**Kick-off: rental handling robot for body panels**

Our customer rents handling cells to press shops and body shops for a few months at a time. Operators change often, crashes happen, and each unit moves several times a year. They want a floor-mounted six-axis robot arm with a camera-guided gripper. It takes panels from racks that never stand in quite the same place and sets them in welding fixtures. We plan 300 a year.

**The work**
- Panel assemblies up to 100 kg and 880 mm wide, with edges 1 mm thick and often oily. Two tooling holes, 22 and 16 mm, lie 571 mm apart.
- Payload at the tool flange: 260 kg, gripper included.
- Reach: 3,100 mm from the turning axis to the wrist centre.
- Axis speeds, from the floor outward: 100, 105, 95, 120, 120 and 200°/s.
- The arm turns ±180° on its base.
- Repeatability: ±0.5 mm.

**What it must fit**
- Tool flange to ISO 9409-1-200-6-M12, for the customer's other tools.
- The customer's floor cabinet, which gives 400 V servo power, 24 V, encoder lines and Ethernet. Air comes at 6 bar.
- A fork truck with 150 x 60 mm forks. The whole unit, with its stand and gripper, stays under 2,800 kg.
- A floor fixing within a 1,300 mm circle.

**Hard use**
- Oil mist and grinding dust.
- Any motor, and the hoses and cables to the gripper, can be changed on site without taking the arm apart.
- Running into the turning limit at full speed may cost only cheap, replaceable parts.

**Cost**
Factory cost is to be at most €90,000 without the cabinet. Processes and suppliers are open.

---

**What the loads come to**

The panel's centre lies 597 mm ahead of the flange and 274 mm below its axis. That is 867 mm ahead of the J5 axis, or 910 mm in a straight line. The gripper is estimated at 110 kg, so the working load is 210 kg of the 260 allowed. Own masses, also estimates: forearm side with wrist 445 kg, lower arm 265 kg, link 40 kg.

**Holding a long forearm**

1. **Parallel link.** With the J3 drive at the elbow, J2 would carry everything. The payload alone takes 260 × 9.81 × 3.00 = 7,650 N m. The forearm side adds at least 445 × 9.81 × 1.01 = 4,400. Instead, J3's motor turns a 400 mm crank at the shoulder, and a link carries the forearm's moment to it. J2 and J3 can then share one 228:1 reducer type, rated 8,800 N m at 7 rpm. The motor behind it sustains 45 × 228 × 0.85 = 8,700 N m.

2. **No balancer.** J2 holds 9.81 × sin 75° × (705 × 1.05 + 265 × 0.5 + 40 × 0.5) = 8,460 N m. A balancer would relieve it, but costs money and adds a wearing part. The 3% margin rests on estimates and stays open: if the weighed castings come out heavier, J2 needs the balancer or a lighter arm.

3. **Bowed link.** The buffers stop the elbow 62° from square. There the line of the link's pins passes 400 × cos 62° = 188 mm from the shoulder. A straight link 112 mm wide would come within 132 mm, and the crank's hub has a radius of 145. So the link bows out by 75 mm. At 60° and J3's peak it carries 17,500 / (0.4 × 0.5) = 87.5 kN, or about 100 MPa at the bow with bending included. Each eye has two 32008 taper bearings, which take 44 kN each.

4. **Ductile iron forearm, 164 mm outside with an 11 mm wall.** J3's peak gives at most 17,500 N m / 190 cm³ = 92 MPa in the tube.

**Keeping the wrist light**

5. **Wrist motors behind the elbow.** Three 15.2 kg motors at the wrist would add 45.6 × 9.81 × 1.7 = 760 N m to J3. Behind the elbow they help to balance the forearm. Three concentric tubes carry their motion forward and float on splines. The thinnest, 38 x 2 mm, turns at 200 / 6 × 81 = 2,700 rpm. Its first whirl is estimated at 4,300.

6. **Gears by speed.** The wrist's spur gears run at up to 24 m/s, so they are bought ground. Those at the elbow are shrunk onto hubs and quills made here. The J1 pair runs at 9.4 m/s, so its teeth are only hobbed and hardened, which saves grinding them.

**Torque by axis**

| Axis | Needs | Rated / peak, N m |
|---|---|---|
| J1 | acceleration only: about 5,700 kg m² × 1.75 rad/s / 1 s = 10,000 | 4,900 / 12,250 |
| J2 | 8,460 | 8,700 / 17,500 |
| J3 | 260 × 9.81 × 1.995 = 5,090, plus about 2,600 for the forearm and wrist | 8,700 / 17,500 |
| J4 | as J5, with the wrist bent | 1,700 / 3,400 |
| J5 | panel 100 × 9.81 × 0.91 = 890; about 1,480 with gripper | 1,670 / 3,000 |
| J6 | panel 270; a gripper at the same offset adds 300 | 900 / 2,200 |

J1 to J3 share a 7 kW motor, and J4 to J6 a 2.7 kW one. Two motor types serve the cost aim and keep the rental firm's spares few. J2's brake holds 70 × 228 = 16,000 N m. The reducers are bought with their own main bearings.

**Surviving a rental**

7. **A stop that moves.** A fixed stop would block part of the ±180°. A dog under the turret therefore pushes a slider along a rod, until the slider meets a steel crush sleeve about 1° past either end. The loaded arm brings 7.7 kJ and the motor's rotor about 1.1, together 8.8, and friction can't be relied on for any of it. A sleeve of 80 mm would fold by 55 mm and take only 7.7 kJ. This one is 96 mm long and should absorb 140 kN × 66 mm = 9.2 kJ. The rod's lugs stand 342 mm apart, which leaves the arm its ±180°. Sleeve and rod are then renewed. Polyurethane buffers end J2, J3 and the folding of the link.

8. **Fork pockets on the turret.** Their openings are 180 x 80 mm. Each side lifts 11.7 kN, 115 mm out from its pad. The far row of three M12 screws takes 1,340 N m / 62 mm / 3 = 7.2 kN each.

9. **Welded steel pedestal.** It raises the shoulder to 1,350 mm. Sixteen M24 anchors stand on a 1,070 mm circle in a 1,150 mm foot. With J2 and J3 both at peak, their torques alone load an anchor with 4 × 35 / (16 × 1.07) = 8.2 kN.

**Gripping oily panels**

10. **Clamps, not suction cups.** Cups slip on oil and cannot use the tooling holes. Four pneumatic toggle clamps close on rests in one plane, and a round and a diamond pin enter the holes. Each clamp presses with 160 / 0.150 = 1,070 N, against a 245 N share of the panel. The outer pads overlap the panel's edge by 22 mm.

11. **Welded 6061 tube frame.** Aluminium saves payload. The outer posts have 8 mm walls, and the outriggers and the skewed clamp's stub 6 mm, because their welds see fatigue. Three cameras with bar lights find the panel, and curved slots let each be aimed and locked.

**Cables and hoses**

- The arm's bundle rises through J1 inside a fixed tube. It has 1,300 mm free, so 180° twists it by 138° a metre. It then runs inside the lower arm to the elbow.
- From a junction box at the elbow, gripper supply, data and air run outside in a conduit that unplugs at both ends. A spring in the return bend pays out 245 mm.

**Making it, at 300 a year**

- *Base, turret, lower arm, crank, link, elbow housing, forearm, wrist fork, J6 housing:* sand-cast ductile iron. Patterns pay at this volume, and one casting replaces many welded plates. The shapes need draft, even walls and 3 mm of stock on machined faces.
- *Pedestal:* cut and rolled S235, welded; its top is ground before welding.
- *Hood, battery box, stays, guard, hatch cover:* laser-cut sheet, bent where needed.
- *Gear covers, wrist motor plate:* milled aluminium plate.
- *Pins, shafts, quills, hubs:* turned from 42CrMo4 or 16MnCr5, with bearing seats ground, except on the link pins, which are only turned.
- *Drive tubes:* cold-drawn S355, welded to broached sleeves, then straightened and balanced.
- *Gripper frame:* sawn tube and laser-cut plate, drilled in jigs, welded.
- *Window liner:* sintered PA12.
- *Bought:* motors, reducers, bearings, seals, ground gears, clamps, cameras, valves.

**Assembly**

1. Weld the pedestal; bolt on the base; fit the J1 stop, reducer and centre gear.
2. Lower the turret on; fit its motor and fork pockets.
3. Join lower arm and crank, sling them in leaning back by 45°, and raise them.
4. Insert both shoulder reducers from outside, then motor plates and motors.
5. Pin on the elbow housing, shim it in line, and fit the link.
6. Fit quills, forearm and drive tubes; plug on the bench-built wrist.
7. Fit wrist motors, gripper, cables and covers.

*Service:* every motor comes out with its pinion through its own pilot bore. Its brake leaves with it, and a makeshift prop can drop the arm on the fitter. So the panel is set down and the arm brought to zero, where a pin through each shoulder boss locks the lower arm and the crank, 222 mm from their axis. J2's 8,460 N m would load a pin with 38 kN, 20 mm from the boss. That bends a 25 mm pin of 42CrMo4 to 500 MPa, and quenched and tempered it yields at 750; one of 12 mm, enough for mastering, would break. For the wrist motors J6 stays at zero and J5 lets the gripper hang. Its centre then lies below the wrist centre, where J4 to J6 meet, and can sink no further; a strap keeps it from swinging. If a motor is dead, a crane takes the load before the brake is released, and leads the arm to this pose. Both pins, 170 mm long under the head, and the strap are to be packed with each unit; the model doesn't have them yet.

**Check against the brief**

- Panel, 880 mm wide with holes 571 mm apart: met, by 22 mm of overlap and pins 571 mm apart. 100 kg: not shown; J5 bears 1,480 of 1,670 N m by estimated masses, and the hand's own weight leaves under a tenth. Hand and gripper must be weighed, and lightened if need be.
- Shifting racks: three cameras fitted; finding the panel closely enough for the pins is to be tested.
- 260 kg at the flange: to be tested. Each axis holds its load within its rated torque by estimated masses, but J2 stands at 97%. J5 limits the load's centre to 385 mm beyond the flange, less the hand's own weight.
- Reach: met, 370 + 1,050 × sin 75° + 1,725 × cos 15° + 200 × sin 15° = 3,102 mm. The elbow's 60° limit keeps the forearm 15° below level, so one 20 mm shorter would miss by 17 mm. The extra length costs J3 about 50 N m for the payload and less for the wrist, and leaves some 1,000 to spare.
- Speeds: the motors reach them one axis at a time, J2's with 105 / 6 × 228 = 3,990 of 4,000 rpm. Under full load this isn't shown: J2 would need 8,460 × 1.83 / 0.85 = 18.2 kW from a 7 kW motor, so its short-time curve and duty have to be checked. J3's motor turns by J2 plus J3, so the two cannot run at full speed the same way together.
- ±180°: met, the sleeves lie about 1° beyond.
- ±0.5 mm: to be tested. Preloaded taper bearings and shimmed mitre gears serve it.
- Tool flange: met, six M12 on 200 mm and a 125 mm pilot. Cabinet supplies and air: met, with a connector for each and clamps for 6 bar.
- Floor circle: met, 1,150 of 1,300 mm.
- Mass: met, 2,380 of 2,800 kg, partly by estimate. Fork openings: met, 180 x 80 mm for forks of 150 x 60; balance on the forks to be tested.
- Oil mist and dust: lip seals and O-rings fitted; to be tested.
- Changes on site: met for every motor, once the locking pins and strap are packed, and for the conduit from elbow to gripper. **Missed** from base to elbow, where the gripper's lines lie in the arm's bundle. They need a sleeve of their own that lets their plugs through. Its bore, and its place in the clamps and in the guide over J1, have to be worked out, and drawing the lines out of the standing arm has to be tried. The model doesn't have this sleeve, and its release waits for it.
- Crash at the turning limit: to be tested. By the sum the sleeve takes 9.2 kJ, and the crash brings 8.8. A drive still pushing at its peak adds 12,250 × 0.066 / 0.3 = 2.7 kJ, so the sleeve must take more, or the drive be shown to cut out first.
- €90,000: not costed. Shared motors and reducers, no balancer, castings and unground J1 teeth serve it.

Known weak spots: the conduit bends to about 30 mm near the ends of J4 and over much of J6, so it is a wearing part. Its 5.6 mm cables usually need about 56 mm when moving: before release the conduit needs wider bows, or J4 and J6 less travel. The gripper can also strike the arm. It clears at any J6 angle only while J5 stays within about ±65°, so the cabinet must bar the rest; the customer has still to be asked whether it can.

design.py (build123d, millimetres) builds the pieces and their assembly, and ends with product, the parts list, where each made piece names the folder of its shop programs. Part 1 of 6:

FILE: design.py
"""Six-axis parallel-link robot (260 kg, 3,100 mm) on a pedestal, with a camera-guided clamp gripper."""

import functools
import math
from collections import defaultdict
from contextlib import contextmanager

from build123d import *


# ---- Axes. The arm reaches toward +y; the shoulder axis is x. ----
PEDESTAL_H = 400
SHOULDER_Y, SHOULDER_Z = 370, 950
LOWER_ARM = 1050
CRANK = 400
FOREARM_RISE = 200
FOREARM = 1725
WRIST = 270

# ---- Shop allowances and standard parts ----
STOCK = 3  # machining stock on castings
DRAFT = 1
BREAK = 0.5  # lead-in chamfer
PRESS = 0.03
SEAT = 0.012  # a shaft seat, k6
SLIP = 0.04
PITCH = {3: 0.5, 4: 0.7, 5: 0.8, 6: 1, 8: 1.25, 10: 1.5, 12: 1.75, 16: 2, 20: 2.5}
CLEAR = {3: 3.4, 4: 4.5, 5: 5.5, 6: 6.6, 8: 9, 10: 11, 12: 13.5, 16: 17.5, 20: 22}
COUNTERBORE = {5: 10, 6: 11, 8: 14, 10: 18, 12: 20, 16: 26, 20: 36}
CAP_HEAD = {3: (5.5, 2.5), 4: (7, 3), 5: (8.5, 4), 6: (10, 5), 8: (13, 6), 10: (16, 8), 12: (18, 10), 16: (24, 14), 20: (30, 17)}  # ISO 4762: head, key
SUNK_HEAD = 2.24  # ISO 10642, times the thread
KEY = {17: (5, 5, 3), 20: (6, 6, 3.5), 24: (8, 7, 4), 25: (8, 7, 4), 35: (10, 8, 5), 50: (6, 6, 3.5), 90: (6, 6, 3.5)}  # DIN 6885 by shaft: width, height, depth of the seat; the last two only back up a shrink fit
SNAP_RING = {20: (19.2, 1.2, 1.75), 45: (43.8, 1.5, 2.3), 70: (68.2, 2, 2.8)}  # type SW by shaft: groove, thickness, width
WASHER = {8: (9, 30, 3), 12: (13, 45, 5)}
O_RING = {"Main": 117, "Wrist": 112}
GROOVE = (4, 2.4)  # width and depth for a 3 mm O-ring: 20% squeeze
BACKLASH, GROUND_BACKLASH = 0.1, 0.05  # off each tooth of a spur gear, and of a mitre gear
GAUGE_D, WRIST_GAUGE_D, GAUGE_DEPTH = 12, 8, 10  # a reamed hole on each side of each joint takes the mastering gauge at zero


def circle_of(count, radius, first=0.0, about=(0, 0), step=None):
    """Points on a bolt circle."""
    angles = [math.radians(first + k * (step or 360 / count)) for k in range(count)]
    return [(about[0] + radius * math.cos(a), about[1] + radius * math.sin(a)) for a in angles]


def grid(us, vs):
    return [(u, v) for u in us for v in vs]


# ---- Pedestal ----
PEDESTAL_D, SHELL_D, SHELL_T = 1000, 994, 15
FLOOR_T, TOP_T = 20, 39.6
SHELL_H = PEDESTAL_H - FLOOR_T - TOP_T
FLOOR_D, ANCHORS = 1150, circle_of(16, 535, 11.25)  # M24, close outside the shell

# ---- Base; heights from its underside ----
BASE_W, BASE_H, FOOT_H, DRUM_D, DRUM_H = 620, 170, 57, 510, 204
BASE_BACK, TUNNEL_W = -494, 490
BASE_BOLTS = grid((-275, 275), (-262, -222, 222, 262))
BASE_DOWELS, J1_GAUGE = grid((-215, 215), (262,)), [(285, -140)]
PANEL_T = 6
PANEL_SCREWS = grid((-228, 228), (20, 150)) + [(0, 157)]
POWER_SOCKET = (120, 78)
SOCKET_SCREWS = grid((-16, 16), (-65, 65))  # heavy-duty housing, size 24B
SOCKET_CUTOUT = (36, 112)
SERVICE_SOCKETS = {"tool": (-105, 118), "data": (-60, 105), "air": (-85, 45)}
EARTH_SCREW, PANEL_EARTH = (180, 40), (40, 30)  # outside for the cabinet's own earth lead, and inside for the panel's
EARTH_LUG, EARTH_WASHER = (20, -440, 126), (6.4, 14, 1.5)  # under the tunnel's roof
BOX_X, BOX_W, BOX_FRONT, BOX_L, BOX_H, BOX_T = -247, 132, -425, 250, 228, 4
BOX_SCREWS = grid((-458, -480), (30, 140))
GASKET_T, GASKET_GAP, BOX_RIM = 2, 1.6, (24, 14)  # the lid's gasket, free and squeezed; the rim's width at the sides and across
BOX_DEPTH = BOX_W - 2 * BOX_T - GASKET_GAP
BOX_WAY, BOX_WAY_D, GROMMET_D = (-456, 85), 44, 32
LID_SCREWS = grid((-BOX_L / 2 + 14, BOX_L / 2 - 14), (-BOX_H / 2 + 20, 0, BOX_H / 2 - 20))
SIGNAL_SOCKET = (BOX_X - BOX_W / 2, 100)
GUARD_Y, GUARD_W, GUARD_H, GUARD_T = -400, 230, 115, 6
GUARD_X = 10
GUARD_SCREWS = grid((-75, 75), (0,))
GUARD_BOSS = (105, -378, 50, 80)  # x, y, diameter, length
GUARD_PAD, GUARD_PAD_H = (-175, -80, -460, -420), 20
BOARD = (90, 70, 1.6)  # encoder back-up board
BOARD_AT, BOARD_LIFT = (-590, 178), 10
CELLS_AT, CELL_SCREWS = (-573, 75), grid((-63, 63), (0,))
BOARD_SCREWS = grid((-40, 40), (-30, 30))

# ---- J1 inside ----
MODULE = 2.5
J1_TEETH, J1_RATIO = (24, 116), 37.34
J1_CENTRES, J1_MOTOR_ANGLE = MODULE * sum(J1_TEETH) / 2, 290
J1_MOTOR = circle_of(1, J1_CENTRES, J1_MOTOR_ANGLE)[0]
J1_PILOT, J1_CASE_TOP, TURRET_SEAT, TURRET_PILOT = 420, 304, 308, 304
J1_CASE_BOLTS = circle_of(16, 234, 11.25)
J1_CARRIER_BOLTS = circle_of(18, 176, J1_MOTOR_ANGLE + 27, step=18)  # class 12.9 at 310 N m; the pinion takes the place of two
J1_WASHER, J1_SPOT_D = (17, 28, 3), 30  # sunk flush in spot faces
GEAR_Z, GEAR_FACE = 376, 26
CENTRE_GEAR_SCREWS = circle_of(6, 65, 30)
CABLE_TUBE_D, J1_INPUT_BORE = 100, 112
DECK, J1_MOTOR_SEAT, WELL_TOP = 435, 455, 570

# ---- Turret and shoulder; x from the middle ----
FLANGE_D, RING_D = 676, 594
CHEEK_IN, CHEEK_OUT = 253, 296
# The front wall ties the cheeks together. It leans forward from the deck, and bellies out in the middle for the crank and the cables.
FRONT_WALL, FRONT_FOOT, FRONT_LEAN, FRONT_TOP = 18, 311, 36, 800
FRONT_FACE = FRONT_FOOT + FRONT_WALL / math.cos(math.radians(FRONT_LEAN))
CHEEK_FRONT = [(560, 830), *[(FRONT_FACE + (z - DECK) * math.tan(math.radians(FRONT_LEAN)), z) for z in (FRONT_TOP, 400)]]
CHEEKS = {-1: [(60, 400), (60, 965, 20), (140, 1010), *CHEEK_FRONT], 1: [(60, 400), (60, 795, 40), (130, 975), *CHEEK_FRONT]}
BELLY, BELLY_LEAN = [(-224, 200), (-224, 482), (88, 482), (235, 342), (235, 200)], 17  # its inside, on the deck
CABLE_WINDOW = (-30, 100, DECK, 520)
BUTTRESS = [(62, 950), (5, 886), (-70, 874), (-86, 830), (-86, WELL_TOP)]  # the top of the left wall, down to the ledge of the well
BOSS_D, BOSS_IN, BOSS_OUT, BOSS_BLEND = 490, 186, 326, 16
DISC_D, DISC_FACE, DISC_PILOT = 480, 180, 180
CASE_D, CASE_FLANGE_D, CASE_SEAT, CASE_END = 353, 404, 275, 320
SHOULDER_RATIO = 228  # 4000 rpm gives 105 degrees a second
CASE_BOLTS = circle_of(16, 189, 11.25)
CARRIER_BOLTS = circle_of(12, 115, 15)
MOTOR_PLATE_D, MOTOR_PLATE_SEAT, MOTOR_PLATE_T = 320, 312, 20
MOTOR_PLATE_SCREWS = circle_of(8, 145, 22.5)
MOTOR_PLATE_BOSS = (256, 14.6)  # the boss stands in the grease room and keeps the motor's threads blind
SHOULDER_GAUGE, LOCK_PIN_D = [(0, -222)], 25  # at zero these holes also take the pins that lock J2 and J3 while a motor is out
J2_RANGE, J3_RANGE = (-75, 75), (-121, 90)
ELBOW_RANGE = (-60, 60)  # the forearm against the lower arm: what the parallelogram allows at any one pose of J2
POCKET, POCKET_L, POCKET_Z, POCKET_PAD, POCKET_PLATE_T = (200, 100, 10), 540, 506, 300, 15
POCKET_SCREWS = grid((155, 220, 285), (POCKET_Z - 22, POCKET_Z + 22))

# ---- Servo motors: frame, length, pilot, bolt circle, screw, shaft, shaft length, flange, key length, end screw, room for the power and encoder plugs ----
MAIN_MOTOR = dict(frame=174, length=240, pilot=114.3, circle=200, screw=12, shaft=35, reach=79, flange=18, key=56, end_screw=12, plugs=(48, 28))
WRIST_MOTOR = dict(frame=130, length=200, pilot=110, circle=145, screw=8, shaft=24, reach=58, flange=14, key=40, end_screw=8, plugs=(30, 28))

# ---- Lower arm; from the shoulder axis ----
ARM_W, ARM_DEPTH, ARM_WALL, ARM_STEP_X = 350, 246, 14, -90
ARM_PARTING, FORK_FLOOR, FORK_GAP = 140, 933, 244
EAR_D, EAR_X, CAP_T = 164, 220, 8
ELBOW_CUP_X, ELBOW_SEAL_X = 178, 166
ELBOW_CAP_SCREWS = circle_of(4, 68, 45)
SUPPORT_BEARING = (100, 150, 24)  # 6020
HATCH, HATCH_AT, HATCH_T, HATCH_SCREWS = (110, 100), (25, 480), 3, grid((-62, 62), (-57, 57))  # in the front wall, for the cable clamp and earth screw inside
ARM_PAD_Y = -90
WINDOW, WINDOW_AT, LINER_T, LINER_SCREWS = (140, 124), (22, 0), 3, grid((-80, 80), (0,))  # the cables' way through the fork's floor
LINER_WASHER = (6.4, 17, 3)
FLOAT = 2.5  # behind a support bearing that faces a reducer's own pair
ELBOW_LAND, ELBOW_TRACK, LAND_L = {-1: 64, 1: 66}, {-1: 62, 1: 70}, 50  # the elbow pin's press lands and seal tracks, left and right

# ---- Link and its forks ----
LINK_X, LINK_W, EYE_D, LINK_BOW, LINK_KNEE = -116, 64, 112, 75, 375
FORK_X = (-180, -151, -81, -57)  # the faces of the two ears
LINK_PARTING, LINK_CORE, CRANK_BORE = -12, 60, 72
LINK_CUP_X, LINK_PIN_D, LINK_SLEEVE_D = 5, 40, 50
LINK_CAP_SCREWS = circle_of(3, 43, 90)
LEVER = ((-CRANK, 0, EYE_D / 2 + 2), (0, -20, 125))  # the circles at the two ends of the crank's lever
TAPER = {30212: (60, 110, 23.75, 22, 19), 32008: (40, 68, 19, 19, 14.5)}  # bore, outside, width in all, cone, cup

# ---- End stops ----
OVERRUN = 2  # degrees from the end of a range to its buffer
BUFFERS = {"Large": (100, 40, 60), "Wide": (80, 50, 60), "Tall": (60, 56, 70)}  # polyurethane blocks, renewed after a crash: length, width, height
BUFFER_FOOT = 6
BUFFER_SCREWS = {size: grid((-x, x), (y,)) for size, (x, y) in zip(BUFFERS, ((20, 0), (20, -8), (16, 0)))}  # the wide one's are set over, so that tap and driver pass the shoulder's boss
J2_REST = (20, 210)  # leaning forward, the lower arm meets a buffer on the front wall: x, and how far up the arm
J2_LUG, J2_LUG_ANGLE, J2_BUFFER_AT = 90, -35, (216, 281)  # leaning back, a lug on its disc meets an ear of the right boss: thickness, direction, x and radius of its buffer
J2_LUG_ROOM = (120, 640)  # the trough in the front wall that the lug swings through: from this x, diameter
FOLD_LUG, FOLD_LUG_ANGLE, FOLD_BUFFER_AT = 60, -25, (-122, 188)  # before the parallelogram folds, a lug on the lower arm's foot meets one of two ears on the crank
J3_BUFFER_X, J3_BUFFER_AT, STRIKER_X = -185, 136, 2 - BOSS_IN  # on the turret, where the crank's flanks arrive: so far from its eye
# J1 turns more than once round, so its dog pushes a slider along a rod, against a steel sleeve at either end.
# In a crash the sleeve folds at 140 kN over 66 mm, which takes the 8.8 kJ of the loaded arm and its motor at full reach and speed; sleeve and rod are then renewed.
STOP_X, ROD_AT, ROD_D, ROD_LUG_X, ROD_LUG_TOP = 35, (300, 210), 45, (171, 216), 243  # the lugs' faces count from the stop's middle
CRUSH_SLEEVE, CRUSH_WEB = (62, 3, 96), 4  # diameter, wall, length
SLIDER, SLIDER_FOOT = (50, 70, 96), 37
SLIDE = ROD_LUG_X[0] - CRUSH_SLEEVE[2] - SLIDER[0] / 2
DOG, DOG_TOOTH, DOG_AT, DOG_BOLT_X = (146, 50, 35), (40, 26), (-STOP_X, -ROD_AT[0]), (-48, 48)
DOG_SLOT = (140, 10)  # in the turret; its ends take the blow, 260 kN at the peak, and the two class 12.9 screws only the tilt
DOG_BOLTS = [(DOG_AT[0] + x, DOG_AT[1]) for x in DOG_BOLT_X]

# ---- Elbow housing and forearm; from the elbow axis ----
HUB_D, HUB_W = 140, 230
GEAR_CASE_BACK, GEAR_FLOOR, GEAR_CASE_FRONT, NOSE_Y, WRIST_PLATE_T = -175, -98, -85, 40, 20
WRIST_TEETH = (40, 68)
PINION_BORE, WHEEL_BORE, SHRINK_FIT, GEAR_KEY = 50, 90, 0.05, 14
SEAT_ALLOWANCE = {4: 0.015, 5: 0}  # by quill: the bearing seat under its wheel is ground this much over size, and the wheel shrinks it tight
WRIST_CENTRES = MODULE * sum(WRIST_TEETH) / 2
ROLL_AXIS = (0, FOREARM_RISE)
WRIST_MOTOR_ANGLE = {4: 0, 5: 90, 6: 180}
WRIST_MOTORS = {j: circle_of(1, WRIST_CENTRES, a, ROLL_AXIS)[0] for j, a in WRIST_MOTOR_ANGLE.items()}
WHEEL_Y, WHEEL_FACE = {3: GEAR_FLOOR, 4: -122, 5: -144, 6: -166}, 18  # the back of each wheel; its hub ends at the back of the one before
WRIST_PLATE_BOLTS = [(s * x, FOREARM_RISE + z) for s in (-1, 1) for x, z in ((118, 80), (80, 118), (84, -70))]
WRIST_PLATE_DOWELS = grid((-100, 100), (FOREARM_RISE + 100,))
HOOD_W, HOOD_TOP_W, HOOD_Z, HOOD_Y, HOOD_T = 486, 226, (117, 283, 413), (-447, -146), 2
HOOD_SCREWS = grid((-228, 228), (185, 215))
JUNCTION, JUNCTION_AT, JUNCTION_Y = (110, 170, 3), (17, 16), (-497, -320)
JUNCTION_SCREWS, JUNCTION_PAD = grid((-324,), (26, 50)), (-342, -304, 10, 64)
JUNCTION_SOCKETS = {"tool": (-18, 0), "data": (-18, -38), "air": (16, 48), "spare": (20, -40)}
FOREARM_D, FOREARM_WALL, FOREARM_FLANGE, FOREARM_PILOT, BELL_D = 164, 11, (222, 28), 130, 286
FOREARM_SPIGOT = 12
FOREARM_BOLTS = circle_of(12, 97, 15)
FOREARM_MOUNTS, MOUNT_SCREWS, PAD_H = (335, 1025), grid((0,), (-30, 30)), 12
FOREARM_PADS = [(x, y + at) for at in FOREARM_MOUNTS for x, y in MOUNT_SCREWS]
BULKHEAD_Y = (1332, 1362)  # closes the J4 reducer's grease room
# Three tubes, one inside the other, float on splines between the quills of the elbow and those of the wrist
# The thinnest first whirls at 4,300 rpm, and runs at 2,700.
DRIVE_TUBE, SPLINE_SLEEVE_D = {4: (80, 2.5), 5: (55, 2.5), 6: (38, 2)}, {4: 80, 5: 63, 6: 38}  # each sleeve guides the next onto its spline
SPLINE = {4: (67, 24), 5: (42, 20), 6: (17, 16)}  # involute, 20 degrees: teeth, length
SPLINE_MODULE, SPLINE_PLAY, SPLINE_NECK, SPLINE_SHOULDER, TUBE_FLOAT, TUBE_PILOT = 1, 0.05, 10, 3, 0.8, 12
QUILL_BEARING, QUILL_BORE, QUILL_MOUTH, END_PLAY = {4: 6814, 5: 6809, 6: 6804}, {4: 52, 5: 25}, -35, 0.3
BALL = {6011: (55, 90, 18), 6809: (45, 58, 7), 6804: (20, 32, 7), 6004: (20, 42, 12), 6005: (25, 47, 12), 6305: (25, 62, 17), 6814: (70, 90, 10), 6020: SUPPORT_BEARING}
BEARING_PLAY = dict.fromkeys((6809, 6804, 6004), ", radial clearance C4")  # inside a quill both rings are tight
LOOP_D, LOOP_R, LOOP_Y, LOOP_LEG, LOOP_Z = 122, 160, -115, 195, 517
LOOP_POSTS, LOOP_SEAT, POST_D, LOOP_FOOT = grid((-LOOP_R, LOOP_R), (-102,)), 290, 16, 24
RETRACT_SPRING, LOOP_WALL, LOOP_END = (26, 32), 5, 15  # bore and diameter of the spring round the conduit
RETRACT_SWING = (LOOP_D - RETRACT_SPRING[1]) / 2 - LOOP_WALL - 1  # to each side of the bend's middle: 245 mm of conduit

# ---- What holds the cables ----
CABLE_GUIDES = {"Trunk guide": (52, 86, 70, 66)}  # smooth and flared: the bundle turns and slides in them
CABLE_CLAMPS = {"Trunk": (35, 71, 58, 52), "Branch": (25, 50, 36, 33), "Arm": (22, 50, 36, 33), **CABLE_GUIDES}  # DIN 3015-1: bore, length, height, screws apart
CLAMP_W, STAY_T, STAY_W, HOLDER_T = 30, 6, 86, 10
STAYS = {"base": (172, 125, 85), "deck": (DECK, 495, 105)}  # the heights of its foot and of its clamp on the J1 axis; its screws from the axis
STAY_SCREWS, STAY_CLAMP = (-20, 20), {"base": "Trunk", "deck": "Trunk guide"}
BRIDGE = (60, 18, 3)

# ---- Wrist; from the wrist centre ----
J4_SEAT, J4_FLANGE, J4_BODY_D, J4_RATIO = -300, (280, 30), 220, 119
FORK_BACK, FORK_BORE, FORK_BEARING_Y = -267, 90, -222
J4_CASE_BOLTS = circle_of(6, 126, 50, step=16) + circle_of(6, 126, 230, step=16)
J4_FLUTES, J4_FLUTE_D = circle_of(11, 144, 10, step=16) + circle_of(11, 144, 190, step=16), 20
J4_CARRIER_BOLTS = circle_of(8, 70, 22.5)
CROSS_Y, NECK_D, BARREL_D, CHEEK_H = -145, 112, 234, 168
SIDE_TEETH = 58
SIDE_SEAT, SIDE_X, COVER_T, COVER_R, COVER_EDGE = 135, 150, 35, 25, 3
HUB_RIGHT = 74
COVER_SCREWS = grid((CROSS_Y - 66, CROSS_Y / 2, 66), (-66, 66))
BARREL_EARS = grid((99,), (-66, 66))
SIDE_PLATE_SCREWS = grid((-185, -100), (-71, 71)) + BARREL_EARS
CARTRIDGE_D, CARTRIDGE_FLANGE_D, CARTRIDGE_NOSE = 90, 124, 62
TRUNNION_SEAL, TRUNNION_END = (75, 90, 8), CARTRIDGE_NOSE - BALL[6814][2]  # the seal lies outside the hand's support bearing
CARTRIDGE_SCREWS = grid((-26, 26), (-46, 46))
SIDE_GEAR_L, SIDE_GEAR_HUB = 22, 3
WRIST_CASE_BOLTS = circle_of(12, 87.5)
J5_FLANGE, J5_BODY_D, J5_CASE_BOLTS = (218, 20), 184, circle_of(17, 100.5, -144, step=18)
J6_CASE_TURN = 15
J6_CASE_BOLTS = circle_of(12, 87.5, J6_CASE_TURN)
WRIST_CARRIER_BOLTS = circle_of(12, 46, 15)
WRIST_REDUCER_L, WRIST_CASE_PILOT, WRIST_CARRIER_PILOT = 73, 150, 50
J5_RATIO, J6_RATIO = 101, 81
J5_NOSE_X, SIDE_PLATE_LIP = 76, (41, 2)  # the J5 input shaft's inner end; bore and thickness of the lip behind its outer bearing
J5_BEARING_X, SUPPORT_RING = SIDE_X - SIDE_PLATE_LIP[1] - BALL[6005][2], (25, 35, SIDE_PLATE_LIP[1])  # DIN 988, between that bearing and the gear
TOOL_FLANGE = (250, 25)  # ISO 9409-1-200-6-M12
TOOL_BOLTS, TOOL_PIN, TOOL_PILOT = circle_of(6, 100, 30), (100, 0), 125
J6_SEAT = WRIST - TOOL_FLANGE[1] - WRIST_REDUCER_L
J6_BEARING_Y, J6_LOCATING_Y, J6_PLATE_Y = 80, 153, (147, 156, 167.8)  # the last shaft's free and fixed bearings; hub, rim and back of the plate that holds the fixed one
BORE_CLIP = (49.5, 1.75)  # DIN 472 47 x 1.75: groove, thickness
MITRE = {"large": (32, 14), "small": (20, 11)}  # teeth, face
SMALL_MITRE_BORE, SMALL_MITRE_BACK, LARGE_MITRE_BACK = 17, 40, 56
TUBE_MITRE_BORE, TUBE_MITRE_HUB, TUBE_MITRE_BACK, TUBE_MITRE_KEY = 50, 62, 72, (64.5, 10)  # its key's middle and length
TUBE_MITRE_GRIP = 58  # its shrink fit and its blind keyway end here, clear of the bearing inside and of the teeth
SHIM, MITRE_SPACER = 1, 4  # each mitre gear has a shim or a spacer, chosen in steps of 0.05 to set its mesh
WRIST_GAUGES = {"bell": (0, 1412), "fork J4": (0, -254), "fork J5": (100, 0), "hand J5": (42, 0), "hand J6": (0, 162)}  # x, y, on top

# ---- Grease ports M10 x 1; each gear room has an inlet and an outlet ----
PORTS = {"turret": [(-105, -20), (-50, 95)], "shoulder": grid((0,), (-112, 112)), "elbow": [ROLL_AXIS, (0, FOREARM_RISE - 78)],
         "ears": grid((-207, 207), (LOWER_ARM,)), "link": grid((0,), (0, LOWER_ARM)), "bell": [(0, 1377)],
         "fork": [(0, CROSS_Y - 15)], "cover": [(45, 0), (CROSS_Y - 45, 0)], "hand": [(10, 0)]}

# ---- Gripper; its frame has x across, y out of the frame and z up along it ----
FRAME_AT, FRAME_TILT = (0, 60, -215), 18
ADAPTER, ADAPTER_TOP, WEB_X, WEB_T = (300, 304, 20), 174, 135, 12
ADAPTER_WASHER, ADAPTER_SPOT = (13, 35, 5), (38, 1)  # DIN 6340, on bare spot faces: 80 MPa at 65 kN
BEAM, POST = (70, 70, 5), (50, 50, 4)
OUTER_POST, ARM_TUBE, STUB = (*BEAM[:2], 8, 10), (60, 60, 6, 8), (*POST[:2], 6, 8)  # what carries the clamps has heavy walls at its welds: sides, wall, corner radius
OUTER_X, INNER_X, TOP_BEAM_Z, OUTER_TOP, BAR_Z, BAR_L = 475, 205, 335, 495, 692, 890
POST_Y = (BEAM[0] + POST[0]) / 2
BAR_Y, POST_FOOT = POST_Y - POST[0], -10
GUSSET, KNEE = (95, 95, 12), (140, 105, 8)
ARM_Z, ARM_DROOP = 348, 10
TAB, TAB_AT = (60, 56, 6), (220, 15)  # on the outer side of each outrigger
# Each camera's bracket is built up: a foot bolted to the bar's row of holes, a cheek that swivels on it and is locked through a curved slot,
# and a carrier for the light, at whose end the camera is aimed in a second cheek.
CAMERA_FOOT, FOOT_BOLTS = (50, 80, 25), grid((-15, 15), (35,))  # from its swivel
SWIVEL_LOCK, SWIVEL_SLOT, SWIVEL_REACH, SWIVEL_SCREWS = 22, (125, 215), 52, (-25, 15)
CARRIER_T, CARRIER_TOP, CARRIER_W, CHEEK_T, SLOT_W, SLOT_WASHER = 10, 200, 70, 10, 7.5, (6.4, 12, 1.6)
CAMERA, CAMERA_REACH, CAMERA_LOCK, CAMERA_SLOT, CAMERA_CHEEK_SCREWS = (50, 44, 46), 32, 16, (-40, 40), (-14, 14)
LIGHT, LIGHT_GAP, LIGHT_OUTSET, LIGHT_SCREWS = (66, 240, 54), 36, 16, grid((-18, 18), (-90, 90))
# Each unit: x, the side of its cheeks, the face of the bar that takes its foot, the slope of its carrier, the camera's place along that, and the camera's aim below y
CAMERAS = {"left": (-270, -1, "+Y", 70, -136, 40), "middle": (0, -1, "-Z", 47, -166, 30), "right": (270, 1, "+Y", 70, -136, 40)}
SENSOR, SENSOR_NUT = (18, 76), (24, 4)  # M18 x 1
RANGE_SENSOR_AT, SENSOR_TAB_X, SENSOR_TAB_T = (128, 596), 88, 8
# The four rests lie in one plane. The outer clamps reach round the panel's sides and the inner pair round its rear edge: it is 880 wide, and has two pin holes.
CLAMP_Z, CLAMP_PLATE_T, JAW_T, JAW_GAP = 290, 12, 20, 7
CLAMP_AT, INNER_CLAMP_Y, SKEW_CLAMP_AT, SKEW, STUB_AT = (580, 620, CLAMP_Z), 215, (330, 400, CLAMP_Z), 30, (135, -27)
CLAMP_SCREWS = grid((-21, 21), (-64, -124))
CLAMP_BODY, CLAMP_SOCKET, CLAMP_PORTS = (64, 54), -78, {"open": -148, "shut": -212}  # the heights of its sensor's socket and its air ports
CLAMP_SQUARE, CLAMP_OPEN = 19, 60
TOE, FINGER_TOP, FINGER_SCREWS = (84, -214), -192, grid((45, 69), (JAW_T / 2,))  # the finger sits on the arm's toe and against its tip
SENSOR_HOLDER, SENSOR_HOLDER_AT, HOLDER_SCREWS, PART_SENSOR_X = (112, 34, 12), (232, -72), grid((-44, -20), (0,)), 38
REST_AT, REST = (178, -180), (94, 50)
REST_SCREWS, REST_PIN, PIN_D = grid((-30, 5), (0,)), 32, (10, 16, 22)
# Each rest is set on the measuring table, by its shim and the play of its screws, and then dowelled
REST_SHIM, REST_HOLE, REST_WASHER, REST_DOWELS = 3, 11, (8.4, 18, 2), [(-13, -12), (18, 16)]
GRID_PITCH, GRID_HOLE = 30, 9  # the rows of fixing holes in the frame's tubes
TRAY_X, TRAY_W, TRAY_T, TRAY_FOOT, TRAY_TOP = 387, 274, 4, -25, {"left": 215, "right": 385}
TRAY_DEPTH, TRAY_BAR_Z = 75, 92
TRAY_SCREWS = [(OUTER_X, -12), (OUTER_X, 201), (275, -8)]
MODULE_X, MODULE_Z, MODULE_T, MODULE_TOP = 395, (25, 138), 26, 50
MODULE_SCREWS = grid((-30, 30), [z + 31 for z in MODULE_Z])
SLEEVE_ANGLE, SLEEVE_Z, BRACKET_T, BRACKET_X, SLEEVE_OUT = -27, 240, 10, 20, 72
SLEEVE_NECK, SLEEVE_L, HOSE_BORE = 50, 520, 22
# The conduit is clamped once between loop and sleeve, on the wrist fork beside the J5 axis
# The first bow winds round the forearm with J4, and the second round the hand with J5 and J6. Both count from the wrist centre.
FOREARM_BOW = [(-110, -1250, 370), (150, -900, 400), (400, -600, 230), (290, -330, 40), (203, -125, 0)]
HAND_BOW = [(305, 40, -15), (470, 70, -90), (805, 20, -90), (975, -160, 60), (815, -220, 220), (600, -110, 240)]
WRIST_CLAMP_AT, WRIST_CLAMP_ANGLE, WRIST_STAY_X = (240, -25), -45, (92, 112, 198, 275)  # its stay's inner end, screws, web and outer end
WRIST_STAY_SCREWS = [(WRIST_STAY_X[1], WRIST_CLAMP_AT[1] + y) for y in STAY_SCREWS]


# ======== Features ========
# A face is named by the way it looks ("+X") and its level on that axis. Points on it are (y, z), (x, z) or (x, y).
WAYS = {sign + axis: Vector(*((a == axis) * int(sign + "1") for a in "XYZ")) for axis in "XYZ" for sign in "+-"}
SKETCH_PLANES = {"X": Plane.YZ, "Y": Plane.XZ, "Z": Plane.XY}
CUT = Mode.SUBTRACT
FEATURES = []


def piece(make):
    """Builds a piece once, and keeps its list of machined features with it."""
    @functools.cache
    @functools.wraps(make)
    def built(*sizes):
        FEATURES.clear()
        part = make(*sizes)
        part.features = list(FEATURES)
        return part
    return built


def note(kind, **sizes):
    FEATURES.append(dict(kind=kind, **sizes))


def flip(way):
    return {"+": "-", "-": "+"}[way[0]] + way[1]


def moved(points, by):
    return [(u + by[0], v + by[1]) for u, v in points]


def swung(points, angle, to=(0, 0)):
    c, s = math.cos(math.radians(angle)), math.sin(math.radians(angle))
    return moved([(u * c - v * s, u * s + v * c) for u, v in points], to)


def point(way, level, at=(0, 0)):
    xyz = list(at)
    xyz.insert("XYZ".index(way[-1]), level)
    return Vector(*xyz)


def spot(way, level, at=(0, 0), angle=0.0):
    """A place on a face, with z looking out of it and x at an angle in the face's own two coordinates."""
    return Plane(point(way, level, at), x_dir=point(way, 0, circle_of(1, 1, angle)[0]), z_dir=WAYS[way]).location


def slanted(x, y, z, angle):
    """A place on a face that lies along x, and looks at an angle from +y toward +z."""
    return Pos(x, y, z) * Rot(angle - 90, 0, 0)


def outline(*corners, radius=0):
    """A polygon; a corner's third number is its own radius."""
    with BuildSketch() as sketch:
        area = sum(p[0] * q[1] - q[0] * p[1] for p, q in zip(corners, corners[1:] + corners[:1]))
        Polygon(*[c[:2] for c in (corners if area > 0 else corners[::-1])], align=None)
        for corner in corners:
            if r := corner[2] if len(corner) > 2 else radius:
                fillet(sketch.vertices().sort_by_distance((*corner[:2], 0))[0], r)
    return sketch.sketch


def box(u0, u1, v0, v1, radius=0):
    return outline((u0, v0), (u1, v0), (u1, v1), (u0, v1), radius=radius)


def centred(w, h, radius=0, at=(0, 0)):
    return box(at[0] - w / 2, at[0] + w / 2, at[1] - h / 2, at[1] + h / 2, radius)


def disc(d, *centres):
    with BuildSketch() as sketch:
        with Locations(*(centres or [(0, 0)])):
            Circle(d / 2)
    return sketch.sketch


def merged(*shapes, less=(), within=None):
    with BuildSketch() as sketch:
        for shape in shapes:
            add(shape)
        for shape in less:
            add(shape, mode=CUT)
        if within:
            add(within, mode=Mode.INTERSECT)
    return sketch.sketch


def belt(*circles):
    """The outline that a belt takes round circles (u, v, radius), listed anticlockwise."""
    spans = []
    for a, b in zip(circles, circles[1:] + circles[:1]):
        angle = math.degrees(math.atan2(b[1] - a[1], b[0] - a[0]) - math.acos((a[2] - b[2]) / math.dist(a[:2], b[:2])))
        spans.append([circle_of(1, c[2], angle, c)[0] for c in (a, b)])
    with BuildSketch() as sketch:
        with BuildLine():
            for span, following in zip(spans, spans[1:] + spans[:1]):
                straight = Line(*span)
                TangentArc(span[1], following[0], tangent=straight % 1)
        make_face()
    return sketch.sketch


def laid(way, level, sketch):
    return Pos(point(way, level)) * SKETCH_PLANES[way[-1]].location * sketch


def slab(axis, start, end, sketch, mode=Mode.ADD, draft=0):
    """Extrudes a sketch along an axis; with draft it narrows toward the end."""
    along = point(axis, math.copysign(1, end - start))
    faces = laid(axis, start, sketch).faces()
    return extrude([f if f.normal_at().dot(along) > 0 else -f for f in faces], abs(end - start), taper=draft, mode=mode)


def spun(profile, places=(Location(),), mode=Mode.ADD):
    """Revolves (radius, z) points about the z of each place."""
    solid = revolve(Plane.XZ * outline(*profile), Axis.Z, mode=Mode.PRIVATE)
    with Locations(*places):
        add(solid, mode=mode, clean=mode != CUT)


def stepped(start, outside, inside=(), edge=BREAK, nose=None):
    """The section of a round piece. Each step is (diameter, the z where it ends); outer corners are chamfered. A nose (diameter, length) tapers the end."""
    def side(steps):
        levels = [start] + [z for _, z in steps]
        return [(d / 2, z) for (d, _), a, b in zip(steps, levels, levels[1:]) for z in (a, b)]
    corners = side(outside) + side(inside or [(0, outside[-1][1])])[::-1]
    section = []
    for before, here, after in zip(corners[-1:] + corners, corners, corners[1:] + corners[:1]):
        a, b = Vector(before) - Vector(here), Vector(after) - Vector(here)
        if nose and here == side(outside)[-1]:
            section += [(here[0], here[1] - nose[1]), (nose[0] / 2, here[1])]
        elif edge and here[0] and b.cross(a).Z > 0 and min(a.length, b.length) > 2 * edge:
            section += [tuple(Vector(here) + v.normalized() * edge)[:2] for v in (a, b)]
        else:
            section.append(here)
    return section


def turned(start, outside, inside=(), edge=BREAK, nose=None):
    section = stepped(start, outside, inside, edge, nose)
    note("turned", start=start, outside=outside, inside=inside, edge=edge, nose=nose)
    spun(section)


def faced(way, level, sketch):
    """Mills the stock off a cast pad."""
    note("face", way=way, level=level, sketch=sketch)
    slab(way[1], level, level + int(way[0] + "3") * STOCK, sketch, CUT)


def slotted(way, level, sketch, depth):
    """A milled slot across a pad, open at both ends; the level is its floor."""
    note("slot", way=way, level=level, sketch=sketch, depth=depth)
    slab(way[1], level, level + int(way[0] + "1") * depth, sketch, CUT)


def bored(way, level, points, d, depth, fit=False):
    """A milled round pocket or bore; a fit gets a finish pass and a lead-in."""
    note("bore", way=way, level=level, points=points, d=d, depth=depth, fit=fit)
    mouth = [(d / 2, -BREAK), (d / 2 + BREAK, 0)] if fit else [(d / 2, 0)]
    spun([(0, 0), (0, -depth), (d / 2, -depth), *mouth], [spot(way, level, p) for p in points], CUT)


def spigot(way, level, at, d, depth, clear):
    """Leaves a round spigot standing, and clears the face round it out to a diameter."""
    note("spigot", way=way, level=level, points=[at], d=d, depth=depth, clear=clear)
    spun([(d / 2 - BREAK, 0), (d / 2, -BREAK), (d / 2, -depth), (clear / 2, -depth), (clear / 2, 0)], [spot(way, level, at)], CUT)


def back_faced(way, level, d, clear):
    """A disc cutter goes round a flange from its other side, and mills the seat of the screws' heads in to a diameter."""
    note("back_face", way=flip(way), level=level, points=ORIGIN, d=d, clear=clear)
    slab(way[1], level, level + int(way[0] + "2") * STOCK, merged(disc(clear), less=[disc(d)]), CUT)


def drilled(way, level, points, d, depth, kind="drill"):
    """Holes: drilled, reamed ("ream") or flat-bottomed ("counterbore")."""
    note(kind, way=way, level=level, points=points, d=d, depth=depth)
    spun([(0, 0), (0, -depth), (d / 2, -depth), (d / 2, 0)], [spot(way, level, p) for p in points], CUT)


def cleared(way, level, points, size, depth, sink=0):
    """Clearance holes for cap screws, counterbored by sink."""
    drilled(way, level, points, CLEAR[size], depth)
    if sink:
        drilled(way, level, points, COUNTERBORE[size], sink, "counterbore")


def countersunk(way, level, points, size, depth):
    top, d = SUNK_HEAD * size / 2, CLEAR[size]
    note("countersink", way=way, level=level, points=points, d=d, depth=depth, top=2 * top)
    spun([(0, 0), (0, -depth), (d / 2, -depth), (d / 2, d / 2 - top), (top, 0)], [spot(way, level, p) for p in points], CUT)


def ported(way, level, room, wall):
    tapped(way, level, PORTS[room], 10, wall, through=True, pitch=1)


def tapped(way, level, points, size, depth, through=False, pitch=None, frame=Location()):
    """Tapped holes; on a slanted face they are given in its frame."""
    pitch = pitch or PITCH[size]
    core, full = (size - pitch) / 2, depth + 3 * pitch
    note("tap", way=way, level=level, points=points, d=size, depth=depth, pitch=pitch, through=through, frame=frame)
    floor = [(0, -depth)] if through else [(0, -full), (core, -full), (core, -depth)]
    spun([(0, 0), *floor, (size / 2, -depth), (size / 2, 0)], mouths(FEATURES[-1]), CUT)


def mouths(holes):
    return [holes.get("frame", Location()) * spot(holes["way"], holes["level"], p) for p in holes["points"]]


def threaded(d, pitch, start, end):
    """An outside thread along z, drawn plain."""
    note("thread", d=d, pitch=pitch, start=start, end=end)


def key_outline(width, middle, length):
    return belt((0, middle - (length - width) / 2, width / 2), (0, middle + (length - width) / 2, width / 2))


def keyseat(shaft, middle, length):
    """A round-ended seat on the +x side of a shaft along z."""
    width, _, depth = KEY[shaft]
    note("keyseat", shaft=shaft, middle=middle, length=length, width=width, depth=depth)
    slab("X", shaft / 2 - depth, shaft, key_outline(width, middle, length), CUT)


def keyway(shaft, start, end):
    width, height, depth = KEY[shaft]
    top = shaft / 2 - depth + height + 0.3
    note("keyway", width=width, top=top, start=start, end=end)
    slab("Z", start, end, box(0, top, -width / 2, width / 2), CUT)


def flank(teeth, radii, backlash=BACKLASH, module=MODULE):
    """Half the angle of a 20 degree involute tooth at each radius."""
    pitch_r = module * teeth / 2
    base_r = pitch_r * math.cos(math.radians(20))
    def involute(r):
        a = math.acos(min(base_r / r, 1))
        return math.tan(a) - a
    return [(math.pi * module / 2 - backlash) / (2 * pitch_r) + involute(pitch_r) - involute(r) for r in radii]


def tip_d(teeth, module=MODULE):
    return module * (teeth + 2)


def tooth_gaps(teeth, start, end, radii, halves, first):
    """Cuts a ring of gaps, each with these half angles at three radii."""
    upper, lower = ([circle_of(1, r, first + side * a)[0] for r, a in zip(radii, halves)] for side in (1, -1))
    with BuildSketch() as gap:
        with BuildLine():
            ThreePointArc(*upper)
            ThreePointArc(*lower)
            Line(upper[0], lower[0])
            Line(upper[2], lower[2])
        make_face()
    cutter = slab("Z", start, end, gap.sketch, Mode.PRIVATE)
    with PolarLocations(0, teeth):
        add(cutter, mode=CUT, clean=False)


def hobbed(teeth, start, end, module=MODULE, backlash=BACKLASH):
    """Cuts the gaps of a spur gear or spline; a tooth stands on +x."""
    note("teeth", teeth=teeth, start=start, end=end, module=module, backlash=backlash)
    radii = [module * (teeth / 2 + k) for k in (-1.25, 0, 1.2)]
    tooth_gaps(teeth, start, end, radii, [180 / teeth - math.degrees(a) for a in flank(teeth, radii, backlash, module)], 180 / teeth)


def broached(teeth, start, end):
    """Cuts an inside spline; a gap lies on +x."""
    note("spline", teeth=teeth, start=start, end=end)
    radii = [SPLINE_MODULE * (teeth / 2 + k) for k in (-1.25, 0, 1.2)]
    tooth_gaps(teeth, start, end, radii, [math.degrees(a) for a in flank(teeth, radii, 0, SPLINE_MODULE)], 0)


def plate(thickness, sketch, *cutouts):
    """A flat blank on z = 0."""
    flat = merged(sketch, less=cutouts)
    note("plate", thickness=thickness, sketch=flat)
    slab("Z", 0, thickness, flat)


def folded(thickness, path, height):
    """Sheet standing on z = 0, bent at the corners of a path along its middle, with an inside radius of 1.25 thicknesses."""
    radius = 1.25 * thickness
    note("folded", thickness=thickness, path=path, height=height, radius=radius)
    runs = [(Vector(b) - Vector(a)).normalized() for a, b in zip(path, path[1:])]
    sides = {1: [], -1: []}
    for corner, a, b in zip(path, runs[:1] + runs, runs + runs[-1:]):
        left, turn = Vector(0, 0, 1).cross(a + b) / (1 + a.dot(b)), a.cross(b).Z
        for side, corners in sides.items():
            p = Vector(corner) + left * (side * thickness / 2)
            corners.append((p.X, p.Y, 0 if abs(turn) < 1e-6 else radius + thickness * (turn * side < 0)))
    slab("Z", 0, height, outline(*sides[1], *sides[-1][::-1]))


def opened(placed, thickness):
    """Laser-cut openings in one wall of a folded piece."""
    note("pierced", faces=placed.faces())
    extrude(placed.faces(), thickness, both=True, mode=CUT)


def pierced(way, level, thickness, sketch):
    opened(laid(way, level, sketch), thickness)


def box_tube(section, length, mitre=0, bevel=0):
    """Rectangular hollow section along z; a mitre slants both ends alike across x, a bevel its start across y."""
    w, h, wall = section[:3]
    corner = section[3] if len(section) > 3 else 2 * wall
    note("tube", section=(w, h, wall, corner), length=length, mitre=mitre, bevel=bevel)
    slab("Z", -w, length + w, merged(centred(w, h, corner), less=[centred(w - 2 * wall, h - 2 * wall, corner - wall)]))
    rise = w * math.tan(math.radians(mitre))
    if bevel:
        lean = h / 2 * math.tan(math.radians(bevel))
        slab("X", -w, w, outline((-h / 2, -lean), (h / 2, lean), (h / 2, length), (-h / 2, length)), Mode.INTERSECT)
    else:
        slab("Y", -h, h, outline((-w, -rise), (w, rise), (w, length + rise), (-w, length - rise)), Mode.INTERSECT)


# ======== Pedestal and base ========
ORIGIN = [(0, 0)]


def stay_place(name):
    """A stay's x points away from the J1 axis, and its y from its foot to its clamp."""
    foot, clamp, _ = STAYS[name]
    return Pos(0, 0, foot) * (Rot(90, 0, 0) if clamp > foot else Rot(0, 0, 90) * Rot(-90, 0, 0)) * Pos(0, 0, -STAY_W / 2)


def stay_seat(name):
    foot, clamp, _ = STAYS[name]
    return spot("-X", CABLE_CLAMPS[STAY_CLAMP[name]][2] / 2, (abs(clamp - foot), STAY_W / 2), 90)


def stay_screws(name):
    return [tuple((stay_place(name) * Pos(STAYS[name][2], 0, STAY_W / 2 + z)).position)[:2] for z in STAY_SCREWS]


# Each cable clamp: its size, and its seat on its casting, stay or holder. The bundle runs along the seat's y.
CLAMP_SEATS = {**{name: (STAY_CLAMP[name], stay_place(name) * stay_seat(name)) for name in STAYS},
               "turret": ("Trunk", spot("+Z", DECK, (25, 310))),
               "left cheek": ("Branch", spot("-X", -CHEEK_OUT, (375, 640), 25)), "right cheek": ("Branch", spot("+X", CHEEK_OUT, (400, 640), 25)),
               "arm": ("Branch", spot("-Y", 21, (85, -25))), "mid arm": ("Branch", spot("+Y", ARM_PAD_Y, (HATCH_AT[0] + 20, HATCH_AT[1]))), "elbow": ("Branch", slanted(68, -89, 51, 225)),
               "box": ("Arm", spot("+X", JUNCTION_AT[0] + JUNCTION[0] / 2 + HOLDER_T, (-450, 60), 90)), "nose": ("Arm", spot("+X", 115, (-25, FOREARM_RISE + 15))),
               "wrist": ("Arm", spot("+Z", -CABLE_CLAMPS["Arm"][2] / 2, WRIST_CLAMP_AT, WRIST_CLAMP_ANGLE))}
WRIST_STAY = spot("-Y", WRIST_CLAMP_AT[1] + STAY_W / 2)


# Each has a toothed washer on a bare spot, and an earth core of its own from the power plug.
EARTH_SEATS = {"panel": spot("+Y", BASE_BACK, PANEL_EARTH), "base": spot("-Y", EARTH_LUG[1], EARTH_LUG[::2]), "arm": spot("+Y", ARM_PAD_Y, (HATCH_AT[0] - 32, HATCH_AT[1]))}


def clamp_screws(size):
    return grid((-CABLE_CLAMPS[size][3] / 2, CABLE_CLAMPS[size][3] / 2), (0,))


def clamp_threads(*names):
    for size, seat in (CLAMP_SEATS[name] for name in names):
        tapped("+Z", 0, clamp_screws(size), 6, 16, frame=seat)


def buffer_threads(size, seats):
    for seat in seats:
        tapped("+Z", 0, BUFFER_SCREWS[size], 8, 12, frame=seat)


@piece
def make_pedestal_floor():
    with BuildPart() as part:
        plate(FLOOR_T, disc(FLOOR_D), disc(900), disc(26, *ANCHORS))
    return part.part


@piece
def make_pedestal_shell():
    with BuildPart() as part:
        slab("Z", 0, SHELL_H, merged(disc(SHELL_D), less=[disc(SHELL_D - 2 * SHELL_T)]))
    return part.part


@piece
def make_pedestal_top():
    with BuildPart() as part:
        plate(TOP_T, disc(PEDESTAL_D), disc(360))
        tapped("+Z", TOP_T, BASE_BOLTS, 20, TOP_T, through=True)
        drilled("+Z", TOP_T, BASE_DOWELS, 16, TOP_T, "ream")
    return part.part


@functools.cache
def base_skin():
    with BuildPart() as part:
        slab("Z", -STOCK, FOOT_H, centred(BASE_W - 4, 590, 30), draft=DRAFT)
        cross = [(BASE_W / 2, -195), (BASE_W / 2, 170)]
        right, left = (STOP_X + s * (ROD_LUG_X[1] + 4) for s in (1, -1))  # clear of the base's screws
        tunnel = [(TUNNEL_W / 2, BASE_BACK - 2 * STOCK, 8), (TUNNEL_W / 2, -195, 6)]
        half = tunnel + cross
        slab("Z", -STOCK, BASE_H, outline(*half, (right, 170), (right, 342), (left, 342), (left, 170), *[(-c[0], *c[1:]) for c in half[::-1]], radius=14), draft=DRAFT)
        slab("Z", -STOCK, DRUM_H + STOCK, disc(DRUM_D + 7), draft=DRAFT)
        slab("Z", BASE_H, DRUM_H, box(135, 240, BASE_BACK + 2, -365, 14), draft=3 * DRAFT)  # room for the power cables' bend
        slab("Z", -STOCK, 160, box(BOX_X - 2 * STOCK, -230, BASE_BACK + 1, BOX_FRONT, 6), draft=DRAFT)  # pad for the battery box
        for s in (-1, 1):  # lugs for the stop rod
            slab("Z", BASE_H, ROD_LUG_TOP, box(*[STOP_X + s * x for x in ROD_LUG_X], ROD_AT[0] - 58, ROD_AT[0] + 37, 8), draft=DRAFT)
        slab("Z", BASE_H, BASE_H + GUARD_PAD_H, box(*GUARD_PAD, 6), draft=3 * DRAFT)
        x, y, d, length = GUARD_BOSS
        spun([(0, 0), (d / 2, 2, 4), (d / 2, length - 2, 4), (0, length)], [spot("+Y", y, (x, BASE_H + d / 3))])
        slab("Z", BASE_H, BASE_H + d / 3, box(x - d / 2 - 2, x + d / 2 + 2, y - 2, y + length + 2, 4), draft=3 * DRAFT)
    return part.part


@functools.cache
def base_casting():
    with BuildPart() as part:
        add(base_skin())
        slab("Z", -STOCK, 146, merged(disc(470), box(-290, 290, -175, 150, 20), box(-150, 190, 0, 306, 20), box(-226, 226, -478, 0, 20), box(-212, 212, -520, 0)), CUT)
        slab("Z", 146, STAYS["base"][0], disc(400), CUT)
        slab("Z", 146, DRUM_H + STOCK, disc(CABLE_TUBE_D - 2 * STOCK), CUT)
        slab("Z", 192, DRUM_H + STOCK, disc(J1_PILOT - 2 * STOCK), CUT)
        x, y, z = EARTH_LUG
        slab("Z", z - 14, 150, box(x - 16, x + 16, y, y + 24, 4))
    return part.part

@piece
def make_base():
    with BuildPart() as part:
        add(base_casting())
        faced("-Z", 0, box(-320, 320, -510, 350))
        faced("+Z", DRUM_H, disc(DRUM_D + 10))
        bored("+Z", DRUM_H, ORIGIN, J1_PILOT, 10, fit=True)
        bored("+Z", 192, ORIGIN, CABLE_TUBE_D + 16, 2)
        bored("+Z", 190, ORIGIN, CABLE_TUBE_D, 18, fit=True)
        tapped("+Z", DRUM_H, J1_CASE_BOLTS, 16, 32)
        cleared("+Z", FOOT_H, BASE_BOLTS, 20, FOOT_H, sink=3)
        tapped("+Z", BASE_H, moved(GUARD_SCREWS, (GUARD_X, GUARD_Y)), 10, 24, through=True)
        faced("-Y", BASE_BACK, box(-260, 260, -5, 180))
        tapped("-Y", BASE_BACK, PANEL_SCREWS, 6, 12)
        faced("-X", BOX_X, box(-500, -420, -5, 165))
        bored("-X", BOX_X, [BOX_WAY], BOX_WAY_D, 40)
        tapped("-X", BOX_X, BOX_SCREWS, 6, 12)
        for way, s in (("-X", -1), ("+X", 1)):
            drilled(way, STOP_X + s * ROD_LUG_X[1], [ROD_AT], ROD_D + 0.5, ROD_LUG_X[1] - ROD_LUG_X[0])
        drilled("-Z", 0, BASE_DOWELS, 16, 34, "ream")
        drilled("+Z", BASE_H, J1_GAUGE, GAUGE_D, 16, "ream")
        tapped("-Z", STAYS["base"][0], stay_screws("base"), 6, 12)
        tapped("+Z", 0, ORIGIN, 6, 14, frame=EARTH_SEATS["base"])
    return part.part


@piece
def make_connector_panel():
    with BuildPart() as part:
        plate(PANEL_T, box(-241, 241, 1, BASE_H, 6), disc(CLEAR[6], *PANEL_SCREWS), centred(*SOCKET_CUTOUT, 3, POWER_SOCKET))
        tapped("+Z", PANEL_T, moved(SOCKET_SCREWS, POWER_SOCKET), 4, PANEL_T, through=True)
        tapped("+Z", PANEL_T, list(SERVICE_SOCKETS.values()), 20, PANEL_T, through=True, pitch=1.5)
        tapped("+Z", PANEL_T, [EARTH_SCREW, PANEL_EARTH], 6, PANEL_T, through=True)
    return part.part


@piece
def make_battery_box():
    """Front, inner and rear wall; top, floor and rim are seam-welded to them. Its origin is the front corner on the base's pad."""
    t, socket = BOX_T, (SIGNAL_SOCKET[0] - BOX_X, SIGNAL_SOCKET[1] - BOX_T)
    with BuildPart() as part:
        folded(t, [(-BOX_DEPTH, -t / 2), (-t / 2, -t / 2), (-t / 2, t / 2 - BOX_L), (-BOX_DEPTH, t / 2 - BOX_L)], BOX_H - 2 * t)
        on_wall = (-BOX_FRONT, -t)
        pierced("+X", 0, t, disc(GROMMET_D, *moved([BOX_WAY], on_wall)))
        drilled("+X", 0, moved(BOX_SCREWS, on_wall), CLEAR[6], t)
        pierced("-Y", -BOX_L, t, centred(*SOCKET_CUTOUT, 3, socket))
        tapped("-Y", -BOX_L, moved(SOCKET_SCREWS, socket), 4, t, through=True)
        tapped("+X", 0, moved(moved(BOARD_SCREWS, BOARD_AT), on_wall), 3, t, through=True)
        tapped("+X", 0, moved(moved(CELL_SCREWS, CELLS_AT), on_wall), 4, t, through=True)
    return part.part


@piece
def make_battery_box_end():
    with BuildPart() as part:
        plate(BOX_T, outline((-BOX_DEPTH, 0), (0, 0, 2.25 * BOX_T), (0, -BOX_L, 2.25 * BOX_T), (-BOX_DEPTH, -BOX_L)))
    return part.part


def box_mouth():
    return centred(BOX_L - 2 * BOX_RIM[0], BOX_H - 2 * BOX_RIM[1], 4)


@piece
def make_battery_box_rim():
    with BuildPart() as part:
        plate(BOX_T, centred(BOX_L, BOX_H), box_mouth())
        tapped("+Z", BOX_T, LID_SCREWS, 4, BOX_T, through=True)
    return part.part


@piece
def make_lid_gasket():
    with BuildPart() as part:
        plate(GASKET_T, centred(BOX_L - 1, BOX_H - 1, 2), box_mouth(), disc(CLEAR[4], *LID_SCREWS))
    return part.part


@piece
def make_battery_lid():
    with BuildPart() as part:
        plate(BOX_T, centred(BOX_L, BOX_H, 2), disc(CLEAR[4], *LID_SCREWS))
    return part.part


@piece
def make_backup_board():
    with BuildPart() as part:
        plate(BOARD[2], centred(*BOARD[:2]), disc(3.2, *BOARD_SCREWS))
    return part.part


@piece
def make_guard():
    t, half = GUARD_T, GUARD_W / 2
    with BuildPart() as part:
        folded(t, [(58 - half, t / 2), (-half, t / 2), (-half, GUARD_H), (half, GUARD_H), (half, t / 2), (half - 58, t / 2)], 30)
        pierced("-Y", 0, t, disc(CLEAR[10] + 1, *moved(GUARD_SCREWS, (0, 15))))
    return part.part


@piece
def make_cable_stay(name):
    (foot, clamp, screws), t = STAYS[name], STAY_T
    upright, top = (CABLE_CLAMPS[STAY_CLAMP[name]][2] + t) / 2, abs(clamp - foot) + CLAMP_W / 2
    knee = [(upright, t / 2)] if name == "base" else [(CABLE_TUBE_D / 2 + 16, t / 2), (upright, top - 60)]
    with BuildPart() as part:
        folded(t, [(screws + 18, t / 2), *knee, (upright, top)], STAY_W)
        pierced("-Y", 0, t, disc(CLEAR[6], *[(screws, STAY_W / 2 + z) for z in STAY_SCREWS]))
        tapped("+Z", 0, clamp_screws(STAY_CLAMP[name]), 6, t, through=True, frame=stay_seat(name))
    return part.part


@piece
def make_wrist_stay():
    (size, seat), (start, screws, web, tip), t = CLAMP_SEATS["wrist"], WRIST_STAY_X, STAY_T
    foot, shelf = -(CHEEK_H + t) / 2, seat.position.Z - t / 2
    with BuildPart() as part:
        folded(t, [(start, foot), (web, foot), (web, shelf), (tip, shelf)], STAY_W)
        pierced("+Y", -CHEEK_H / 2, t, disc(CLEAR[8], *[(screws, STAY_W / 2 + z) for z in STAY_SCREWS]))
        tapped("+Z", 0, clamp_screws(size), 6, t, through=True, frame=WRIST_STAY.inverse() * seat)
    return part.part


# ======== J1 and turret ========
def ring_groove(shaft, start, size=None):
    """The steps of a shaft that lead into the groove for a snap ring, and through it."""
    groove, thickness, _ = SNAP_RING[shaft]
    return [(size or shaft, start - 0.05), (groove, start + thickness + 0.05)]


ROD_RING_X = ROD_LUG_X[1] + 0.3


@piece
def make_stop_rod():  # quenched and tempered bar
    end = ROD_LUG_X[1] + 7
    with BuildPart() as part:
        turned(-end, [*ring_groove(ROD_D, -ROD_RING_X - SNAP_RING[ROD_D][1]), *ring_groove(ROD_D, ROD_RING_X), (ROD_D, end)])
    return part.part


@piece
def make_crush_sleeve():
    """A web centres it on the rod, where a drop of wicking retaining compound keeps it from wandering. A crash shears this and folds the sleeve on each side of the web"""
    d, wall, length = CRUSH_SLEEVE
    with BuildPart() as part:
        turned(0, [(d, length)], [(d - 2 * wall, (length - CRUSH_WEB) / 2), (ROD_D + 0.2, (length + CRUSH_WEB) / 2), (d - 2 * wall, length)])
    return part.part


@piece
def make_stop_slider():  # z along the rod
    length, width, height = SLIDER
    with BuildPart() as part:
        slab("Z", -length / 2, length / 2, box(-width / 2, width / 2, -SLIDER_FOOT, height - SLIDER_FOOT))
        bored("+Z", length / 2, ORIGIN, ROD_D + 0.2, length, fit=True)
    return part.part


@piece
def make_stop_dog():  # y points down from the turret
    (length, t, back), (tooth, depth) = DOG, DOG_TOOTH
    half = [(length / 2, 0), (length / 2, back), (tooth / 2, back, 4), (tooth / 2, back + depth)]
    with BuildPart() as part:
        plate(t, merged(outline(*half, *[(-c[0], *c[1:]) for c in half[::-1]]), box(-length / 2, length / 2, -STOCK, 0)))
        faced("-Y", 0, box(-length, length, -5, t + 5))
        tenon = centred(DOG_SLOT[0] - 0.2, t + 4, at=(0, t / 2))
        note("profile", way="-Y", level=0, sketch=tenon, depth=DOG_SLOT[1] + 2, edge=0)
        slab("Y", 0, DOG_SLOT[1] + 2, merged(box(-length, length, 0, t), less=[tenon]), CUT)
        cleared("+Y", back, grid(DOG_BOLT_X, (t / 2,)), 16, back, sink=16)
    return part.part


@piece
def make_cable_tube():
    with BuildPart() as part:
        turned(-18, [(CABLE_TUBE_D + 3 * PRESS, 0), (CABLE_TUBE_D + 8, 8), (CABLE_TUBE_D, 252)], [(90, 252)], edge=1)
    return part.part


@piece
def make_centre_gear():
    with BuildPart() as part:
        turned(-6, [(J1_INPUT_BORE - SLIP, 0), (tip_d(J1_TEETH[1]), GEAR_FACE)], [(104, GEAR_FACE)])
        cleared("+Z", GEAR_FACE, CENTRE_GEAR_SCREWS, 8, GEAR_FACE, sink=9)
        hobbed(J1_TEETH[1], 0, GEAR_FACE)
    return part.part


@piece
def make_j1_pinion():  # z from the motor's flange
    end = MAIN_MOTOR["reach"] + 2
    with BuildPart() as part:
        turned(8, [(52, end - 30), (tip_d(J1_TEETH[0]), end)], [(MAIN_MOTOR["shaft"], end)])
        keyway(MAIN_MOTOR["shaft"], 8, end)
        hobbed(J1_TEETH[0], end - 30, end)
    return part.part


SHOULDER = (SHOULDER_Y, SHOULDER_Z)


def j2_ear():
    """The outline of the ear that the buffer on the lower arm's disc meets."""
    _, width, height = BUFFERS["Tall"]
    face, tip = height / 2, J2_BUFFER_AT[1] + width / 2
    return outline(*swung([(tip, face), (tip, face + 18), (150, face + 150), (150, face)], J2_LUG_ANGLE + J2_RANGE[1] + OVERRUN, SHOULDER), radius=3)


J2_REST_SEAT = Pos(0, *SHOULDER) * Rot(J2_RANGE[0] - OVERRUN, 0, 0) * spot("-Y", ARM_DEPTH / 2 + BUFFERS["Large"][2], J2_REST)
